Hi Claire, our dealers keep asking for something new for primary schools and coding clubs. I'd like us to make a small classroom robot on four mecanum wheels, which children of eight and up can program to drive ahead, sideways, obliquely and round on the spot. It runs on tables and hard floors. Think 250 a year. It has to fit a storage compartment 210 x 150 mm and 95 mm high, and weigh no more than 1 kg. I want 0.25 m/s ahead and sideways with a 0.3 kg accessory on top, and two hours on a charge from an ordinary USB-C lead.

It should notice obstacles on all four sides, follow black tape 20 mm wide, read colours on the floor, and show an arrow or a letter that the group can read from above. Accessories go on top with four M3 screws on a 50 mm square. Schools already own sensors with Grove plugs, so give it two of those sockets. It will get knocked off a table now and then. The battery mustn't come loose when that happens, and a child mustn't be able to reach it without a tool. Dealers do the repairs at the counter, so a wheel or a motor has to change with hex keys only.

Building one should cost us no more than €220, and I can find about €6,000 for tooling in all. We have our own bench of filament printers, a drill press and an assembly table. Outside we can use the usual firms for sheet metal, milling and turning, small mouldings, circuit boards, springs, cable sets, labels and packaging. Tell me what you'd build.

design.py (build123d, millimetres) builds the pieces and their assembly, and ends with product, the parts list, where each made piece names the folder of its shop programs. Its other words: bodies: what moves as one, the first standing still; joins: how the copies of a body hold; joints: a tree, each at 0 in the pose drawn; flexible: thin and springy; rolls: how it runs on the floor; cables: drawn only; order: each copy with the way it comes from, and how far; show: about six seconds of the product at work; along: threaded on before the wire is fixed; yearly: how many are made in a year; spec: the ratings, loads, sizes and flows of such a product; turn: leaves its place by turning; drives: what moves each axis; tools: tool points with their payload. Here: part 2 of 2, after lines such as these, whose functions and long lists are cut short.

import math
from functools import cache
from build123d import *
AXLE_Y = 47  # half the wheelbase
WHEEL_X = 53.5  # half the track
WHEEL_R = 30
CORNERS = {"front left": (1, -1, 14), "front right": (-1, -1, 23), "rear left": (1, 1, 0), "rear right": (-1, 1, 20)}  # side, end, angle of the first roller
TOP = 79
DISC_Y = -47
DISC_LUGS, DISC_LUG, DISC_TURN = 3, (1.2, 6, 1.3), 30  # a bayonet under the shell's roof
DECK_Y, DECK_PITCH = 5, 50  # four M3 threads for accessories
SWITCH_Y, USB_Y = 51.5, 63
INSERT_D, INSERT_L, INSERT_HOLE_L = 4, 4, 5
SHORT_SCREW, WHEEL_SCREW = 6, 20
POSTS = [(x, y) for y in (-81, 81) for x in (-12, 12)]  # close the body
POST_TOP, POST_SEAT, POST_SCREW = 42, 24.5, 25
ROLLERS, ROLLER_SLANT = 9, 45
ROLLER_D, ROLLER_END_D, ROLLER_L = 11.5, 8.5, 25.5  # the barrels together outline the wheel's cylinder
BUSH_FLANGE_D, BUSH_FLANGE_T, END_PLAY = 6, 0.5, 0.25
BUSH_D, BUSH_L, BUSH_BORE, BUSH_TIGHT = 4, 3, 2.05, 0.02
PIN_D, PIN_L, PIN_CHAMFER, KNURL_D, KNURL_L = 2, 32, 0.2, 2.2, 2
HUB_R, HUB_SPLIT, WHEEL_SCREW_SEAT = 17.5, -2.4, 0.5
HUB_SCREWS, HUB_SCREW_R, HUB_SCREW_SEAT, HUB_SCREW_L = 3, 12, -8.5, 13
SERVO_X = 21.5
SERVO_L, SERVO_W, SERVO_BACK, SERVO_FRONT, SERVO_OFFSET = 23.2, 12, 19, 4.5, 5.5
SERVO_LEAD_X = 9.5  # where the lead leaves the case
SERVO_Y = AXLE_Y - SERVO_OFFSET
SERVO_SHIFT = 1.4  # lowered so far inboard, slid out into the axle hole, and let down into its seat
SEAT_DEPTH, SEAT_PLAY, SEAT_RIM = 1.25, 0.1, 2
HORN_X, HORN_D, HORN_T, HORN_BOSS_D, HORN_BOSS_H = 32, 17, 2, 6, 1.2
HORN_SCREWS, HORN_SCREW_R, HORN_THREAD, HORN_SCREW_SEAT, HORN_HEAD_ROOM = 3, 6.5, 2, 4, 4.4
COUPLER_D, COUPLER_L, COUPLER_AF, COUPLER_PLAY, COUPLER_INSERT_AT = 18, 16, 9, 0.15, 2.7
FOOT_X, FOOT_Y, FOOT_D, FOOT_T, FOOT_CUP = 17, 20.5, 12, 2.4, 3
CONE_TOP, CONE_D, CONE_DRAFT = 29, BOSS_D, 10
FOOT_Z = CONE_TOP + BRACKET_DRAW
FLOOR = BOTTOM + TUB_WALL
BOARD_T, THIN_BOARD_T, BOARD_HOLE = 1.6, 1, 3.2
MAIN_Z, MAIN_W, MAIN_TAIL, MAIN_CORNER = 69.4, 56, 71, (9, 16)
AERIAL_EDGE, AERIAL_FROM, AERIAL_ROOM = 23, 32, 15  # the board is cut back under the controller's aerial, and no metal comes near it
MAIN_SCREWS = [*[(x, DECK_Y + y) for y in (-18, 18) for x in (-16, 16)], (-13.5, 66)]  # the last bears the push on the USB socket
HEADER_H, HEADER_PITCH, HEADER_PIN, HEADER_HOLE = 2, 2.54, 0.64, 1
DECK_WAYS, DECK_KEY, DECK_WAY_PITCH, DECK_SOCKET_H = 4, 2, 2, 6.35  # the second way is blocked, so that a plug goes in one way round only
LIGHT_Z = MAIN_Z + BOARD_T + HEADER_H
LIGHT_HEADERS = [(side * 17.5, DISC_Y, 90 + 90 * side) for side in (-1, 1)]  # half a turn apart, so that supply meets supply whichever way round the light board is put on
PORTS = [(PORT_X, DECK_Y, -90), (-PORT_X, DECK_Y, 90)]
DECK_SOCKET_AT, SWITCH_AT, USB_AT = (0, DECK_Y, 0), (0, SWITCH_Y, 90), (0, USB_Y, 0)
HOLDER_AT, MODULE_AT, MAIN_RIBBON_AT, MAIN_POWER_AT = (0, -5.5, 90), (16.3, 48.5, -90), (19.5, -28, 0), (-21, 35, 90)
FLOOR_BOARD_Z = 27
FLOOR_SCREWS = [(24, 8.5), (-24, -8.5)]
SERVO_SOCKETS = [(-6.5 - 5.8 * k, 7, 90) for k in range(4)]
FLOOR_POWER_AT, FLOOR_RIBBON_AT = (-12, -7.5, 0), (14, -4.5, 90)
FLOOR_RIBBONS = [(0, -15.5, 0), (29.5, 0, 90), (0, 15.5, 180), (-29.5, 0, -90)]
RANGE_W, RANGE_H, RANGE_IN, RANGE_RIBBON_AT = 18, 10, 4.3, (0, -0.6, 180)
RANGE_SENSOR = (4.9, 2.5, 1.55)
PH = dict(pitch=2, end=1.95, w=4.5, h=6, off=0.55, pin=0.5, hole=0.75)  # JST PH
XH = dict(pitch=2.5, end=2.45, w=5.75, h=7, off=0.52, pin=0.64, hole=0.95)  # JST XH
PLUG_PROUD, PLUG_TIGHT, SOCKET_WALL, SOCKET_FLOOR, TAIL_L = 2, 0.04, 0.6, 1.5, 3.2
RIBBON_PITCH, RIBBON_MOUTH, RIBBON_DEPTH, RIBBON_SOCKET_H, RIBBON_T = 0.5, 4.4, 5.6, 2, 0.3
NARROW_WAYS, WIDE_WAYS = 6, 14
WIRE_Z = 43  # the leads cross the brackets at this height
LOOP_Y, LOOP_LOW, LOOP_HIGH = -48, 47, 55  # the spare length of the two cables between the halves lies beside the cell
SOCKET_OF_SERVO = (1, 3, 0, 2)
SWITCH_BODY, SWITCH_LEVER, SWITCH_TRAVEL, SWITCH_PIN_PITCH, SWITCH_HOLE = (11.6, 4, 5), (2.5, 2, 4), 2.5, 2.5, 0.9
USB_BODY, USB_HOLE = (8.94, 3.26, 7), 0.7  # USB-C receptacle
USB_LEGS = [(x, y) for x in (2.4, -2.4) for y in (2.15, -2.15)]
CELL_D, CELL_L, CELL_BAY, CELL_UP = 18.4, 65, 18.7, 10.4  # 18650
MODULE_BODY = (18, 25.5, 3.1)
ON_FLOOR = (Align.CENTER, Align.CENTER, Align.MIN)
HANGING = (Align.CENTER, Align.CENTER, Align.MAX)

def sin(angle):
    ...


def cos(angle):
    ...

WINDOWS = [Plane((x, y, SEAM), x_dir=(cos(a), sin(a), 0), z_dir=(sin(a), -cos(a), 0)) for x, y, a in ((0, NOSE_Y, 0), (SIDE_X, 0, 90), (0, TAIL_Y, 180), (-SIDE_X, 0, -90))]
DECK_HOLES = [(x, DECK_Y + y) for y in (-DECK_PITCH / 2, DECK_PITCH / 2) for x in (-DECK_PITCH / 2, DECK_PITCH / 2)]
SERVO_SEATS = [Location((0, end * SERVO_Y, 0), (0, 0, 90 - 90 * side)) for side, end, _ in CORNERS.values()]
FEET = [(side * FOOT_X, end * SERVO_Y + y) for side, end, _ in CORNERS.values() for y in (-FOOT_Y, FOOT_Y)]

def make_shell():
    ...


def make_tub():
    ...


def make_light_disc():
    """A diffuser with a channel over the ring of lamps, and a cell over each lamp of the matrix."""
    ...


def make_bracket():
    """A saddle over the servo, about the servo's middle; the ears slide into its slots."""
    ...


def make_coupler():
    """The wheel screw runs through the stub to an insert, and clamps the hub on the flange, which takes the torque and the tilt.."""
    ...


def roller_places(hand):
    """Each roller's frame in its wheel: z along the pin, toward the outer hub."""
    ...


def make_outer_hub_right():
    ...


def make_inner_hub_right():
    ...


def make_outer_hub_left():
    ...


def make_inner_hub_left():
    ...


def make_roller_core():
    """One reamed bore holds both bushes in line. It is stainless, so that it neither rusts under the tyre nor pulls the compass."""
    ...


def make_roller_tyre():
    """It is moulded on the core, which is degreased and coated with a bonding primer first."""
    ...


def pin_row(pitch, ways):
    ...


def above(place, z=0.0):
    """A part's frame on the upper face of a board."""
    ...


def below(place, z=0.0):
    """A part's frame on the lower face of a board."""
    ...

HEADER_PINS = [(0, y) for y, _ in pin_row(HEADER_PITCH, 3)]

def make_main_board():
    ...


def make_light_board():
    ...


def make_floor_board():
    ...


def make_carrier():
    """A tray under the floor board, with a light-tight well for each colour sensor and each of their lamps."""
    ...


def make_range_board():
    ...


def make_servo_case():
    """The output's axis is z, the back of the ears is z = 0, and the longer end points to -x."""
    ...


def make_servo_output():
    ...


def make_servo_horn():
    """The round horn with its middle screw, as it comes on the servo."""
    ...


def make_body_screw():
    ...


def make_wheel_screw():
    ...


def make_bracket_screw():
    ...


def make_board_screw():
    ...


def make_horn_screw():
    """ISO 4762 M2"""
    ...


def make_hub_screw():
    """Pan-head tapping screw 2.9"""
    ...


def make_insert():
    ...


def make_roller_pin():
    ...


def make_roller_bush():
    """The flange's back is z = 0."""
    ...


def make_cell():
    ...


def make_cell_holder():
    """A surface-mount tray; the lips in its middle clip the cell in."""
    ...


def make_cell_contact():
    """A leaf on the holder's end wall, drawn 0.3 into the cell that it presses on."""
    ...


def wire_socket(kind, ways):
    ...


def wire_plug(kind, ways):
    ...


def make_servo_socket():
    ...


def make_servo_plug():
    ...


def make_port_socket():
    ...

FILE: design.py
def make_power_socket():
    return wire_socket(XH, 3)


def make_power_plug():
    return wire_plug(XH, 3)


def ribbon_socket(ways):
    """For a flat cable of 0.5 pitch, which enters from -y under a flap."""
    width = (ways + 1) * RIBBON_PITCH
    with BuildPart() as socket:
        with Locations((0, -RIBBON_MOUTH)):
            Box(width + 2.6, RIBBON_DEPTH, RIBBON_SOCKET_H, align=(Align.CENTER, Align.MIN, Align.MIN))
            with Locations((0, 0, RIBBON_SOCKET_H / 2)):
                Box(width + 0.1, 2, RIBBON_T + 0.1, mode=Mode.SUBTRACT)
            with Locations((0, RIBBON_DEPTH / 2, RIBBON_SOCKET_H)):
                Box(width + 3, 0.3, 0.8, mode=Mode.SUBTRACT)
        with Locations(*[(x, RIBBON_DEPTH - RIBBON_MOUTH) for x, _ in pin_row(RIBBON_PITCH, ways)]):
            Box(0.2, 2, 0.25, align=ON_FLOOR)
    return socket.part


def make_narrow_socket():
    return ribbon_socket(NARROW_WAYS)


def make_wide_socket():
    return ribbon_socket(WIDE_WAYS)


def make_deck_socket():
    with BuildPart() as socket:
        Box(DECK_WAY_PITCH, DECK_WAYS * DECK_WAY_PITCH + 0.4, DECK_SOCKET_H, align=ON_FLOOR)
        with Locations(*[(0, -y, DECK_SOCKET_H) for number, (y, _) in enumerate(pin_row(DECK_WAY_PITCH, DECK_WAYS), 1) if number != DECK_KEY]):
            Box(0.75, 0.75, DECK_SOCKET_H - 2, align=HANGING, mode=Mode.SUBTRACT)
    return socket.part


def make_header_pin():
    with BuildPart() as pin:
        with Locations((0, 0, -TAIL_L)):
            Box(HEADER_PIN, HEADER_PIN, TAIL_L + HEADER_H + THIN_BOARD_T + 1, align=ON_FLOOR)
    return pin.part


def make_pin_header():
    with BuildPart() as bar:
        Box(HEADER_PITCH, 3 * HEADER_PITCH, HEADER_H, align=ON_FLOOR)
        with Locations(*HEADER_PINS):
            add(make_header_pin(), mode=Mode.SUBTRACT)
    return bar.part


def make_usb_socket():
    length, width, height = USB_BODY
    with BuildPart() as socket:
        with BuildSketch():
            SlotOverall(length, width)
        extrude(amount=height)
        with BuildSketch(Plane.XY.offset(height)):  # USB Type-C mouth
            SlotOverall(8.34, 2.56)
        extrude(amount=-6.2, mode=Mode.SUBTRACT)
        Box(6.7, 0.7, height - 1.2, align=ON_FLOOR)
        Box(2 * USB_LEGS[0][0] + 1, 2 * USB_LEGS[0][1] + 0.5, 0.6, align=ON_FLOOR)
        with Locations(*USB_LEGS):
            Box(0.45, 0.3, BOARD_T + 0.4, align=HANGING)
    return socket.part


def make_switch_body():
    length, width, height = SWITCH_BODY
    with BuildPart() as body:
        Box(length - 0.4, width - 0.4, height, align=ON_FLOOR)
        with Locations((0, 0, height)):
            Box(length, width, height - 0.8, align=HANGING)
            Box(SWITCH_LEVER[0] + SWITCH_TRAVEL, SWITCH_LEVER[1] + 0.2, 1, align=HANGING, mode=Mode.SUBTRACT)
        with Locations(*pin_row(SWITCH_PIN_PITCH, 3)):
            Box(0.6, 0.3, TAIL_L, align=HANGING)
    return body.part


def make_switch_lever():
    length, width, height = SWITCH_LEVER
    with BuildPart() as lever:
        with Locations((-SWITCH_TRAVEL / 2, 0, SWITCH_BODY[2] - 0.95)):
            Box(length, width, height + 0.95, align=ON_FLOOR)
        chamfer(lever.edges().group_by(Axis.Z)[-1], 0.4)
    return lever.part


def make_controller():
    width, length, height = MODULE_BODY
    with BuildPart() as module:
        Box(width, length, 0.8, align=ON_FLOOR)
        with Locations((0, 1 - length / 2)):  # shield; the aerial lies beyond it
            Box(width - 2.2, length - 8, height, align=(Align.CENTER, Align.MIN, Align.MIN))
    return module.part


def make_range_sensor():
    with BuildPart() as sensor:
        Box(*RANGE_SENSOR, align=ON_FLOOR)
        with Locations((-1.3, 0, RANGE_SENSOR[2]), (1.3, 0, RANGE_SENSOR[2])):
            Hole(0.6, 0.2)
    return sensor.part


# Places

def wheel_place(side, end, angle, x=WHEEL_X):
    """On an axle, with z outward."""
    return Plane((side * x, end * AXLE_Y, WHEEL_R), x_dir=(0, -cos(angle), sin(angle)), z_dir=(side, 0, 0)).location


def upward(x, y, z):
    """For a screw or insert that goes in from below."""
    return Location((x, y, z), (180, 0, 0))


HANDS = [-side * end for side, end, _ in CORNERS.values()]  # 1: right-hand rollers
WHEEL_FRAMES = [wheel_place(*corner) for corner in CORNERS.values()]
HORN_FRAMES = [wheel_place(*corner, SERVO_X) for corner in CORNERS.values()]
COUPLER_FRAMES = [wheel_place(*corner, HORN_X) for corner in CORNERS.values()]
SERVO_FRAMES = [wheel_place(side, end, 90 + 90 * end, SERVO_X) for side, end, _ in CORNERS.values()]
ROLLER_FRAMES = [wheel * place for wheel, hand in zip(WHEEL_FRAMES, HANDS) for place in roller_places(hand)]
RANGE_FRAMES = [window.location * Pos(0, 0, -RANGE_IN - THIN_BOARD_T) for window in WINDOWS]
MAIN_TOP, FLOOR_BOARD_TOP = MAIN_Z + BOARD_T, FLOOR_BOARD_Z + BOARD_T
HOLDER_FRAME = below(HOLDER_AT, MAIN_Z)
SERVO_SOCKET_FRAMES = [above(place, FLOOR_BOARD_TOP) for place in SERVO_SOCKETS]
POWER_FRAMES = [above(FLOOR_POWER_AT, FLOOR_BOARD_TOP), below(MAIN_POWER_AT, MAIN_Z)]
WIDE_FRAMES = [above(FLOOR_RIBBON_AT, FLOOR_BOARD_TOP), below(MAIN_RIBBON_AT, MAIN_Z)]
NARROW_FRAMES = [*[above(place, FLOOR_BOARD_TOP) for place in FLOOR_RIBBONS], *[board * below(RANGE_RIBBON_AT) for board in RANGE_FRAMES]]

if __name__ == "__main__":
    insert, board_screw, bracket_screw, body_screw = make_insert(), make_board_screw(), make_bracket_screw(), make_body_screw()
    wheel_screw, horn_screw, hub_screw = make_wheel_screw(), make_horn_screw(), make_hub_screw()
    case, output, horn, bracket, coupler = make_servo_case(), make_servo_output(), make_servo_horn(), make_bracket(), make_coupler()
    tyre, core, pin, bush = make_roller_tyre(), make_roller_core(), make_roller_pin(), make_roller_bush()
    outer_left, inner_left = make_outer_hub_left(), make_inner_hub_left()
    assembly = Compound(children=[
        Location() * make_tub(),  # Tub-1
        Location() * make_shell(),  # Shell-1
        Pos(0, DISC_Y, 0) * make_light_disc(),  # Light disc-1
        *[Pos(x, y, CONE_TOP) * insert for x, y in FEET],  # Insert
        *[Pos(x, y, FLOOR_BOARD_Z) * insert for x, y in FLOOR_SCREWS],  # Insert
        *[upward(x, y, MAIN_TOP) * insert for x, y in MAIN_SCREWS],  # Insert
        *[upward(x, y, POST_TOP) * insert for x, y in POSTS],  # Insert
        *[Pos(x, y, TOP) * insert for x, y in DECK_HOLES],  # Insert
        *[place * upward(0, 0, COUPLER_INSERT_AT) * insert for place in COUPLER_FRAMES],  # Insert
        *[upward(x, y, POST_SEAT) * body_screw for x, y in POSTS],  # Body screw
        *[place * case for place in SERVO_FRAMES],  # Servo case
        *[place * output for place in HORN_FRAMES],  # Servo output
        *[place * horn for place in HORN_FRAMES],  # Servo horn
        *[place * bracket for place in SERVO_SEATS],  # Bracket
        *[Pos(x, y, FOOT_Z + FOOT_T) * bracket_screw for x, y in FEET],  # Bracket screw
        *[place * coupler for place in COUPLER_FRAMES],  # Coupler
        *[place * Rot(0, 0, 360 / HORN_SCREWS * k) * Pos(HORN_SCREW_R, 0, HORN_SCREW_SEAT) * horn_screw for place in COUPLER_FRAMES for k in range(HORN_SCREWS)],  # Horn screw
        *[wheel * make_outer_hub_right() for wheel, hand in zip(WHEEL_FRAMES, HANDS) if hand > 0],  # Outer hub right
        *[wheel * make_inner_hub_right() for wheel, hand in zip(WHEEL_FRAMES, HANDS) if hand > 0],  # Inner hub right
        *[wheel * outer_left for wheel, hand in zip(WHEEL_FRAMES, HANDS) if hand < 0],  # Outer hub left
        *[wheel * inner_left for wheel, hand in zip(WHEEL_FRAMES, HANDS) if hand < 0],  # Inner hub left
        *[wheel * Rot(0, 0, 360 / HUB_SCREWS * k) * upward(HUB_SCREW_R, 0, HUB_SCREW_SEAT) * hub_screw for wheel in WHEEL_FRAMES for k in range(HUB_SCREWS)],  # Hub screw
        *[wheel * Pos(0, 0, WHEEL_SCREW_SEAT) * wheel_screw for wheel in WHEEL_FRAMES],  # Wheel screw
        *[place * tyre for place in ROLLER_FRAMES],  # Roller tyre
        *[place * core for place in ROLLER_FRAMES],  # Roller core
        *[place * Pos(0, 0, -PIN_L / 2) * pin for place in ROLLER_FRAMES],  # Roller pin
        *[place * Rot(angle, 0, 0) * Pos(0, 0, ROLLER_L / 2) * bush for place in ROLLER_FRAMES for angle in (180, 0)],  # Roller bush
        Pos(0, 0, FLOOR) * make_carrier(),  # Carrier-1
        Pos(0, 0, FLOOR_BOARD_Z) * make_floor_board(),  # Floor board-1
        *[Pos(x, y, FLOOR_BOARD_TOP) * board_screw for x, y in FLOOR_SCREWS],  # Board screw
        *[place * make_servo_socket() for place in SERVO_SOCKET_FRAMES],  # Servo socket
        *[place * make_servo_plug() for place in SERVO_SOCKET_FRAMES],  # Servo plug
        *[place * make_power_socket() for place in POWER_FRAMES],  # Power socket
        *[place * make_power_plug() for place in POWER_FRAMES],  # Power plug
        *[place * make_wide_socket() for place in WIDE_FRAMES],  # Wide socket
        *[place * make_narrow_socket() for place in NARROW_FRAMES],  # Narrow socket
        *[place * make_range_board() for place in RANGE_FRAMES],  # Range board
        *[place * Pos(0, 0, THIN_BOARD_T) * make_range_sensor() for place in RANGE_FRAMES],  # Range sensor
        Pos(0, 0, MAIN_Z) * make_main_board(),  # Main board-1
        *[upward(x, y, MAIN_Z) * board_screw for x, y in MAIN_SCREWS],  # Board screw
        *[above(place, MAIN_TOP) * make_pin_header() for place in LIGHT_HEADERS],  # Pin header
        *[above(place, MAIN_TOP) * Pos(x, y, 0) * make_header_pin() for place in LIGHT_HEADERS for x, y in HEADER_PINS],  # Header pin
        Pos(0, DISC_Y, LIGHT_Z) * make_light_board(),  # Light board-1
        *[above(place, MAIN_TOP) * make_port_socket() for place in PORTS],  # Port socket
        above(DECK_SOCKET_AT, MAIN_TOP) * make_deck_socket(),  # Deck socket-1
        above(USB_AT, MAIN_TOP) * make_usb_socket(),  # USB socket-1
        above(SWITCH_AT, MAIN_TOP) * make_switch_body(),  # Switch body-1
        above(SWITCH_AT, MAIN_TOP) * make_switch_lever(),  # Switch lever-1
        below(MODULE_AT, MAIN_Z) * make_controller(),  # Controller-1
        HOLDER_FRAME * make_cell_holder(),  # Cell holder-1
        *[HOLDER_FRAME * Rot(0, 0, angle) * make_cell_contact() for angle in (0, 180)],  # Cell contact
        HOLDER_FRAME * Location((CELL_L / 2, 0, CELL_UP), (0, -90, 0)) * make_cell(),  # Cell-1
    ])


def copies(piece, first, count=1):
    return [f"{piece}-{first + k}" for k in range(count)]


def point(frame, x=0.0, y=0.0, z=0.0):
    return [round(v, 4) for v in (frame * Pos(x, y, z)).position]


def way(frame, x=0.0, y=0.0, z=1.0):
    return [round(v, 6) for v in (frame * Pos(x, y, z)).position - frame.position]


def put(names, direction, travel):
    return {"put": names, "from": list(direction), "travel": travel}


def hub_name(which, n):
    """The inner or outer hub of wheel n."""
    return f"{which} hub {'right' if HANDS[n] > 0 else 'left'}-{HANDS[:n + 1].count(HANDS[n])}"


UP, DOWN = (0, 0, 1), (0, 0, -1)
TUB_INSERTS, INNER_INSERTS, DECK_INSERTS, COUPLER_INSERTS = copies("Insert", 1, 10), copies("Insert", 11, 9), copies("Insert", 20, 4), copies("Insert", 24, 4)
FLOOR_PARTS = [*copies("Servo socket", 1, 4), "Power socket-1", "Wide socket-1", *copies("Narrow socket", 1, 4)]
STRIP_PINS = copies("Header pin", 1, len(LIGHT_HEADERS) * len(HEADER_PINS))
MAIN_UPPER_PARTS = [*STRIP_PINS, *copies("Port socket", 1, 2), "Deck socket-1", "USB socket-1"]
MAIN_LOWER_PARTS = ["Controller-1", "Power socket-2", "Wide socket-2"]
HOLDER_PARTS = ["Cell holder-1", *copies("Cell contact", 1, 2)]

bodies = {"chassis": ["Tub-1"], "switch": ["Switch lever-1"]}
joints = [{"name": "power switch", "type": "slide", "on": "chassis", "moves": "switch", "at": [0, SWITCH_Y, MAIN_TOP + SWITCH_BODY[2]], "axis": [0, 1, 0], "range": [0, SWITCH_TRAVEL]}]
joins = [*[[name, "Tub-1", "press"] for name in TUB_INSERTS], *[[name, "Shell-1", "press"] for name in INNER_INSERTS + DECK_INSERTS],
         *[[name, "Floor board-1", "solder"] for name in FLOOR_PARTS],
         *[[name, "Main board-1", "solder"] for name in [*MAIN_UPPER_PARTS, *MAIN_LOWER_PARTS, *HOLDER_PARTS[1:], "Switch body-1"]],
         *[[name, "Light board-1", "solder"] for name in STRIP_PINS], ["Cell-1", "Cell holder-1", "snap"],
         *[[f"Power plug-{n}", f"Power socket-{n}", "press"] for n in (1, 2)]]
drives, tyres, range_steps, servo_steps, coupler_steps, wheel_steps = [], [], [], [], [], []
for n, (corner, (side, end, _)) in enumerate(CORNERS.items()):
    number, wheel, out = n + 1, f"{corner} wheel", (side, 0, 0)
    case_name, output_name, horn_name, coupler_name = (f"{piece}-{number}" for piece in ("Servo case", "Servo output", "Servo horn", "Coupler"))
    horn_screws, hub_screws = copies("Horn screw", n * HORN_SCREWS + 1, HORN_SCREWS), copies("Hub screw", n * HUB_SCREWS + 1, HUB_SCREWS)
    bodies[wheel] = [output_name, horn_name, coupler_name, COUPLER_INSERTS[n], *horn_screws, hub_name("Inner", n), hub_name("Outer", n), *hub_screws, f"Wheel screw-{number}",
                     *copies("Roller pin", n * ROLLERS + 1, ROLLERS)]
    joints.append({"name": wheel, "type": "hinge", "on": "chassis", "moves": wheel, "at": point(HORN_FRAMES[n], z=SERVO_FRONT), "axis": [1, 0, 0]})
    drives.append({"joint": wheel, "by": [case_name, output_name], "rated": 0.1, "peak": 0.3, "speed": 600})
    tyres.append([wheel, *copies("Roller tyre", n * ROLLERS + 1, ROLLERS)])
    joins += [[COUPLER_INSERTS[n], coupler_name, "press"], [f"Servo plug-{number}", f"Servo socket-{number}", "press"],
              [f"Range sensor-{number}", f"Range board-{number}", "solder"], [f"Narrow socket-{number + 4}", f"Range board-{number}", "solder"]]
    rollers = []
    for k in range(ROLLERS):
        i = n * ROLLERS + k + 1
        roller, along, back = f"{corner} roller {k + 1}", way(ROLLER_FRAMES[i - 1]), way(ROLLER_FRAMES[i - 1], z=-1)
        core_name, bushes = f"Roller core-{i}", copies("Roller bush", 2 * i - 1, 2)
        bodies[roller] = [core_name, f"Roller tyre-{i}", *bushes]
        joints.append({"name": roller, "type": "hinge", "on": wheel, "moves": roller, "at": point(ROLLER_FRAMES[i - 1]), "axis": along})
        joins += [[f"Roller tyre-{i}", core_name, "overmould"], *[[name, core_name, "press"] for name in bushes], [f"Roller pin-{i}", hub_name("Inner", n), "press"]]
        rollers += [{"group": roller, "steps": [{"put": [core_name]}, put([f"Roller tyre-{i}"], along, ROLLER_L), put(bushes[:1], back, 5), put(bushes[1:], along, 5)]},
                    put([f"@{roller}"], way(ROLLER_FRAMES[i - 1], 1, 0, 0), 15), put([f"Roller pin-{i}"], back, PIN_L + 5)]
    facing = way(RANGE_FRAMES[n])
    range_steps += [{"group": f"range unit {number}", "steps": [{"put": [f"Range board-{number}"]}, put([f"Range sensor-{number}"], facing, 5), put([f"Narrow socket-{number + 4}"], [-v for v in facing], 5)]},
                    put([f"@range unit {number}"], UP, 50)]
    servo_steps += [{"put": [case_name, output_name, horn_name], "path": [[0, 0, SEAT_DEPTH + 0.1], [-side * SERVO_SHIFT, 0, 0], [0, 0, 50]]}, put([f"Bracket-{number}"], UP, 50), put(copies("Bracket screw", 2 * n + 1, 2), UP, 45)]
    coupler_steps += [{"group": f"{corner} coupler", "steps": [{"put": [coupler_name]}, put([COUPLER_INSERTS[n]], (-side, 0, 0), 10)]}, put([f"@{corner} coupler"], out, 25), put(horn_screws, out, 25)]
    wheel_steps += [{"group": f"{corner} mecanum wheel", "steps": [{"put": [hub_name("Inner", n)]}, put([hub_name("Outer", n)], out, 25), put(hub_screws, (-side, 0, 0), 22), *rollers]},
                    put([f"@{corner} mecanum wheel"], out, 20), put([f"Wheel screw-{number}"], out, 38)]


def cable(d, finish, *through):
    return {"d": d, "finish": finish, "through": [["chassis", [round(v, 2) for v in at], list(direction)] for at, direction in through]}


def servo_lead(n, k, finish):
    """The wire of servo n for pin k of its plug: out through the bracket, back over it and down."""
    side, end, _ = list(CORNERS.values())[n]
    step, face = end * (1 - k) * 1.1, SERVO_Y + SERVO_L / 2
    x, z, high = side * SERVO_LEAD_X, WHEEL_R + step, WIRE_Z - step
    px, py, pz = point(SERVO_SOCKET_FRAMES[SOCKET_OF_SERVO[n]], (k - 1) * PH["pitch"], 0, PH["h"] + PLUG_PROUD)
    over = [((x, end * 16, high), (0, -end, 0)), ((-2, py + end * 2, high), (-1, 0, 0)), ((px + 5, py, high), (-1, 0, 0))] if side > 0 else [((px, py + end * 6, high), (0, -end, 0))]
    over[0] = ((x, py + end * 12, high), (0, -end, 0)) if side > 0 else over[0]
    return cable(1, finish, ((x, end * face, z), (0, end, 0)), ((x, end * (face + 5), z), (0, end, 0)), ((x, end * (face + 12 - step), (z + high) / 2), UP),
                 ((x, end * (face + 5), high), (0, -end, 0)), ((x, end * (SERVO_Y - 5), high), (0, -end, 0)), *over, ((px, py, pz), DOWN))


def power_lead(k, finish):
    """Wire k between the two halves, with a loop to lay the shell beside the tub."""
    top, lane, bend, back, ahead = XH["h"] + PLUG_PROUD, -20 + 2.5 * (k - 1), (LOOP_HIGH - LOOP_LOW) / 2, (0, 1, 0), (0, -1, 0)
    start, finish_at = point(POWER_FRAMES[0], (k - 1) * XH["pitch"], 0, top), point(POWER_FRAMES[1], (k - 1) * XH["pitch"], 0, top)
    return cable(1.5, finish, (start, UP), ((start[0] - 3, start[1] - 9, 45), (-0.4, -1, 0.1)), ((lane, -36, LOOP_LOW), ahead), ((lane, LOOP_Y, LOOP_LOW), ahead),
                 ((lane, LOOP_Y - bend, LOOP_LOW + bend), UP), ((lane, LOOP_Y, LOOP_HIGH), back), ((lane, 12, LOOP_HIGH - 1), back), ((finish_at[0], finish_at[1] - 8, LOOP_HIGH - 1), back), (finish_at, UP))


def mouth(frame):
    return point(frame, 0, -RIBBON_MOUTH, RIBBON_SOCKET_H / 2), way(frame, 0, -1, 0)


def ribbon(ways, *through):
    """The cores of a flat cable, side by side, bared on opposite faces at its two ends; each point has its place, its heading and the way across the cable."""
    return [cable(RIBBON_T, "white plastic", *[(Vector(at) + Vector(across) * aside, heading) for at, heading, across in through]) for aside, _ in pin_row(RIBBON_PITCH, ways)]


def narrow_ribbon(n):
    """From the floor board up, over the servos where they lie in the way, and down into a range board."""
    (start, out), (finish_at, _) = mouth(NARROW_FRAMES[n]), mouth(NARROW_FRAMES[n + 4])
    a, b, u = Vector(start), Vector(finish_at), Vector(out)
    span, top = (b - a).dot(u), WIRE_Z + 2
    rise, bend = min(span / 2.5, 4), min(span * 0.3, 4)
    foot = a + u * rise
    level = [foot + u * bend, b - u * bend] if span > 4 * bend else [foot + u * bend]
    way_over = [(start, out), ((foot.X, foot.Y, foot.Z + rise), UP), ((foot.X, foot.Y, top - bend), UP), *[((p.X, p.Y, top), out) for p in level], ((b.X, b.Y, top - bend), DOWN), (finish_at, DOWN)]
    return ribbon(NARROW_WAYS, *[(at, heading, way(NARROW_FRAMES[n], 1, 0, 0)) for at, heading in way_over])


def wide_ribbon():
    """Up from the floor board with the quarter twist that brings pin 1 to pin 1, then in a spare loop, clear of the aerial, to the main board."""
    (start, out), (finish_at, _) = mouth(WIDE_FRAMES[0]), mouth(WIDE_FRAMES[1])
    (x, y, z), back, ahead, aside = finish_at, (0, 1, 0), (0, -1, 0), way(WIDE_FRAMES[1], 1, 0, 0)
    bend, turn = (LOOP_HIGH - LOOP_LOW) / 2, AERIAL_FROM - AERIAL_ROOM
    return ribbon(WIDE_WAYS, (start, out, back), ((start[0] + 3, start[1], start[2] + 4), UP, back), ((x, start[1], LOOP_LOW - bend), UP, aside), ((x, start[1] + bend, LOOP_LOW), back, aside),
                  ((x, turn, LOOP_LOW), back, aside), ((x, turn + bend, LOOP_LOW + bend), UP, aside), ((x, turn, LOOP_HIGH), ahead, aside), ((x, y, LOOP_HIGH), ahead, aside),
                  ((x, y - (z - LOOP_HIGH) / 2, (LOOP_HIGH + z) / 2), UP, aside), (finish_at, back, aside))


SERVO = "serial bus servo 23 x 12, 7 V, metal gears 250:1, ball-bearing output, 12-bit magnetic encoder, 0.3 N m and 0.7 A at stall, 100 rpm, turns on and on"
SWITCH = "slide switch SPDT, 11.6 x 4, 2.5 mm travel, lever 4"
HOLDER = "battery holder 1 x 18650, surface mount, leaf contacts, 10 A"
STRIP = "board stacking strip, 3 short pins at 2.54, 2 between the boards, 3 A"
GREY = "#a9a8a6 plastic"

product = {
    "name": "Classroom robot on four mecanum wheels",
    "yearly": 250,
    "pieces": {
        "Tub": {"folder": "tub", "material": "PLA", "finish": GREY},
        "Shell": {"folder": "shell", "material": "PLA", "finish": "#f4f0f0 plastic"},
        "Light disc": {"folder": "light_disc", "material": "PETG", "finish": "#faf3ee plastic"},
        "Bracket": {"folder": "bracket", "material": "PETG", "finish": "black plastic"},
        "Carrier": {"folder": "carrier", "material": "PLA", "finish": GREY},
        "Coupler": {"folder": "coupler", "material": "PETG", "finish": "#9fd8d6 plastic"},
        "Outer hub right": {"folder": "outer_hub_right", "material": "PETG", "finish": GREY},
        "Inner hub right": {"folder": "inner_hub_right", "material": "PETG", "finish": GREY},
        "Outer hub left": {"folder": "outer_hub_left", "material": "PETG", "finish": GREY},
        "Inner hub left": {"folder": "inner_hub_left", "material": "PETG", "finish": GREY},
        "Roller tyre": {"folder": "roller_tyre", "material": "TPU", "finish": "black rubber"},
        "Roller core": {"folder": "roller_core", "material": "stainless steel 303", "finish": "stainless steel"},
        "Main board": {"folder": "main_board", "material": "FR4", "finish": "#16262e plastic"},
        "Light board": {"folder": "light_board", "material": "FR4", "finish": "white plastic"},
        "Floor board": {"folder": "floor_board", "material": "FR4", "finish": "#16262e plastic"},
        "Range board": {"folder": "range_board", "material": "FR4", "finish": "#16262e plastic"},
        "Servo case": {"bought": SERVO, "material": "aluminium", "finish": "#3a3c42 paint", "grams": 19},
        "Servo output": {"bought": SERVO, "material": "steel", "finish": "steel", "grams": 1},

        "Servo horn": {"bought": SERVO, "material": "aluminium", "finish": "aluminium", "grams": 1.4,
                       "threads": [{"male": False, "d": HORN_THREAD, "pitch": 0.4, "from": [HORN_SCREW_R * cos(a), HORN_SCREW_R * sin(a), HORN_X - SERVO_X],
                                    "to": [HORN_SCREW_R * cos(a), HORN_SCREW_R * sin(a), HORN_X - SERVO_X - HORN_T]} for a in range(0, 360, 360 // HORN_SCREWS)]},
        "Roller pin": {"bought": f"knurled steel axle {PIN_D} h9 x {PIN_L} +-0.2, straight knurl {KNURL_D} x {KNURL_L} at one end", "material": "steel", "finish": "nickel"},
        "Roller bush": {"bought": f"flanged sintered bush {PIN_D} x {BUSH_D} x {BUSH_L}, flange {BUSH_FLANGE_D} x {BUSH_FLANGE_T}, oil-soaked", "material": "sintered bronze", "finish": "nickel"},
        "Insert": {"bought": f"INSERT M3x{INSERT_L}"},
        "Body screw": {"bought": f"ISO7380 M3x{POST_SCREW}", "finish": "blackened steel"},
        "Wheel screw": {"bought": f"ISO7380 M3x{WHEEL_SCREW} with locking patch", "finish": "blackened steel"},
        "Bracket screw": {"bought": f"ISO7380 M3x{SHORT_SCREW} with locking patch", "finish": "blackened steel"},
        "Board screw": {"bought": f"ISO7380 M3x{SHORT_SCREW}", "finish": "zinc steel"},
        "Horn screw": {"bought": f"ISO4762 M2x{HORN_SCREW_SEAT + HORN_T} with locking patch", "finish": "zinc steel"},
        "Hub screw": {"bought": f"TAPPING 2.9x{HUB_SCREW_L}", "finish": "zinc steel"},
        "Cell": {"bought": "CELL 18650", "finish": "#1fb866 plastic", "grams": 48},
        "Cell holder": {"bought": HOLDER, "material": "PA6", "finish": "black plastic", "grams": 6},
        "Cell contact": {"bought": HOLDER, "material": "spring steel", "finish": "gold", "grams": 0.4, "flexible": True},
        "Switch body": {"bought": SWITCH, "material": "zinc steel", "finish": "zinc steel", "grams": 0.51},
        "Switch lever": {"bought": SWITCH, "material": "acetal (POM)", "finish": "black plastic", "grams": 0.04},
        "Controller": {"bought": "ESP32-S3-WROOM-1 Wi-Fi and Bluetooth module, 3.3 V", "material": "FR4", "finish": "nickel", "grams": 2.5},
        "Range sensor": {"bought": "VL53L4CD time-of-flight distance sensor, 3.3 V", "material": "PBT-GF30", "finish": "black plastic", "grams": 0.03},
        "USB socket": {"bought": "USB-C receptacle, upright, 7 high, 16 pins, 5 V 3 A", "material": "stainless steel 304", "finish": "nickel", "grams": 1},
        "Port socket": {"bought": "Grove header, upright, 4 pins at 2.0, 2 A", "material": "PA6", "finish": "#efe9d8 plastic", "grams": 0.35},
        "Servo socket": {"bought": "JST PH header B3B-PH-K, 3 pins, 2 A", "material": "PA6", "finish": "#efe9d8 plastic", "grams": 0.2},
        "Servo plug": {"bought": "JST PH plug PHR-3 with crimp contacts, 2 A", "material": "PA6", "finish": "white plastic", "grams": 0.2},
        "Power socket": {"bought": "JST XH header B3B-XH-A, 3 pins, 3 A", "material": "PA6", "finish": "#efe9d8 plastic", "grams": 0.4},
        "Power plug": {"bought": "JST XH plug XHP-3 with crimp contacts, 3 A", "material": "PA6", "finish": "white plastic", "grams": 0.4},
        "Narrow socket": {"bought": "flat cable connector FH12, 6 ways, 0.5 pitch", "material": "PA6", "finish": "#e3d9c0 plastic", "grams": 0.12},
        "Wide socket": {"bought": "flat cable connector FH12, 14 ways, 0.5 pitch", "material": "PA6", "finish": "#e3d9c0 plastic", "grams": 0.2},
        "Deck socket": {"bought": "pin socket 1x4, 2 mm pitch, 6.35 high, surface mount, polarised by a blocked way, 2 A", "material": "PA6", "finish": "black plastic", "grams": 0.25},
        "Pin header": {"bought": STRIP, "material": "PA6", "finish": "black plastic", "grams": 0.06},
        "Header pin": {"bought": STRIP, "material": "brass C260", "finish": "gold", "grams": 0.03},
    },
    "bodies": bodies,
    "joins": joins,
    "joints": joints,
    "drives": drives,
    "rolls": {"along": [0, -1, 0], "wheels": tyres},
    "tools": [{"on": "Shell-1", "at": [0, DECK_Y, TOP], "payload_kg": 0.3}],
    # Supply rails
    #   Cell: 18650 lithium-ion, 3.6 V, 3300 mAh, 10 A, behind a fuse and a protection chip that opens at 10 A; charged from USB-C, 5 V 1 A, watched by a thermistor.
    #     Four stalled servos, the lamps and the radio together take 9.5 A from it when it is half spent.
    #   Motor rail: 7 V, 3 A from the large step-up converter, behind a resetting fuse; power lead (red, black) to the floor board, then a resetting fuse of 1.1 A and its own lead for each servo, 0.7 A at stall.
    #     The socket on the top has 0.75 A of it, through a fuse and a switch that the controller opens while the wheels take more than 2.2 A.
    #   Lamp rail: 4.4 V, 1.2 A from a small step-up converter on a fused branch of its own, or from USB; 0.5 A through the two pin headers to the light board, 0.2 A by the wide flat cable to the floor board.
    #   Logic rail: 3.3 V, 0.6 A, stepped down from the lamp rail, so that it stands however the cell sags; controller, motion sensors and side ports.
    #   Sensor rail: 3.3 V, 0.1 A from the floor board's regulator on the lamp rail; colour sensors, and narrow flat cables to the range boards.
    # Each servo holds its own driver and encoder; the controller commands and reads all four on one bus wire (white). The socket on the top has a guarded data line of its own.
    # The range sensors and the three colour sensors share the I2C bus with the inertial sensor and the compass, by the wide flat cable.
    # The slide switch is the stop: it turns off the transistor that feeds the large converter, so the drives lose their power. A reset of the controller does the same.
    "cables": [*[servo_lead(n, k, finish) for n in range(len(CORNERS)) for k, finish in enumerate(("black plastic", "black plastic", "white plastic"))],
               *[power_lead(k, finish) for k, finish in enumerate(("black plastic", "red plastic", "white plastic"))],
               *[core for n in range(len(WINDOWS)) for core in narrow_ribbon(n)], *wide_ribbon()],
    "order": [
        {"put": ["Tub-1"]}, put(TUB_INSERTS, UP, 45), put(["Carrier-1"], UP, 50),
        {"group": "floor unit", "steps": [{"put": ["Floor board-1"]}, put(FLOOR_PARTS, UP, 10)]}, put(["@floor unit"], UP, 50), put(copies("Board screw", 1, 2), UP, 45),
        *range_steps, *servo_steps, *coupler_steps, put([*copies("Servo plug", 1, 4), "Power plug-1"], UP, 40),
        {"group": "upper half", "steps": [
            {"put": ["Shell-1"]}, put(INNER_INSERTS, DOWN, 45), put(DECK_INSERTS, UP, 8), {**put(["Light disc-1"], UP, 12), "turn": {"at": [0, DISC_Y, TOP], "axis": list(UP), "angle": DISC_TURN}},
            {"group": "main unit", "steps": [{"put": ["Main board-1"]}, put(MAIN_LOWER_PARTS, DOWN, 10), put(HOLDER_PARTS, DOWN, 10), put([*MAIN_UPPER_PARTS, *copies("Pin header", 1, 2)], UP, 10),
                                             put(["Switch body-1", "Switch lever-1"], UP, 10), put(["Light board-1"], UP, 15)]},
            put(["@main unit"], DOWN, 55), put(copies("Board screw", 3, len(MAIN_SCREWS)), DOWN, 45), put(["Cell-1"], DOWN, 40), put(["Power plug-2"], DOWN, 40)]},
        # The narrow flat cables go in with the servo plugs. The wide one and the power lead are plugged in while the shell stands on its side by the tub; their loops then lie beside the cell.
        put(["@upper half"], UP, 45), put(copies("Body screw", 1, 4), DOWN, 32),
        *wheel_steps,
    ],
    "show": [{"move": {"power switch": SWITCH_TRAVEL}, "seconds": 0.4}, {"light": True, "seconds": 0.5}, {"move": {"roll": 200}, "seconds": 2}, {"move": {"roll": 0}, "seconds": 1.5},
             {"move": {f"{corner} wheel": 360 * hand for corner, hand in zip(CORNERS, HANDS)}, "seconds": 2}],
    "spec": {"size": [140, 180, 80], "grams": 900, "volts": 3.6, "run_hours": 2},
}
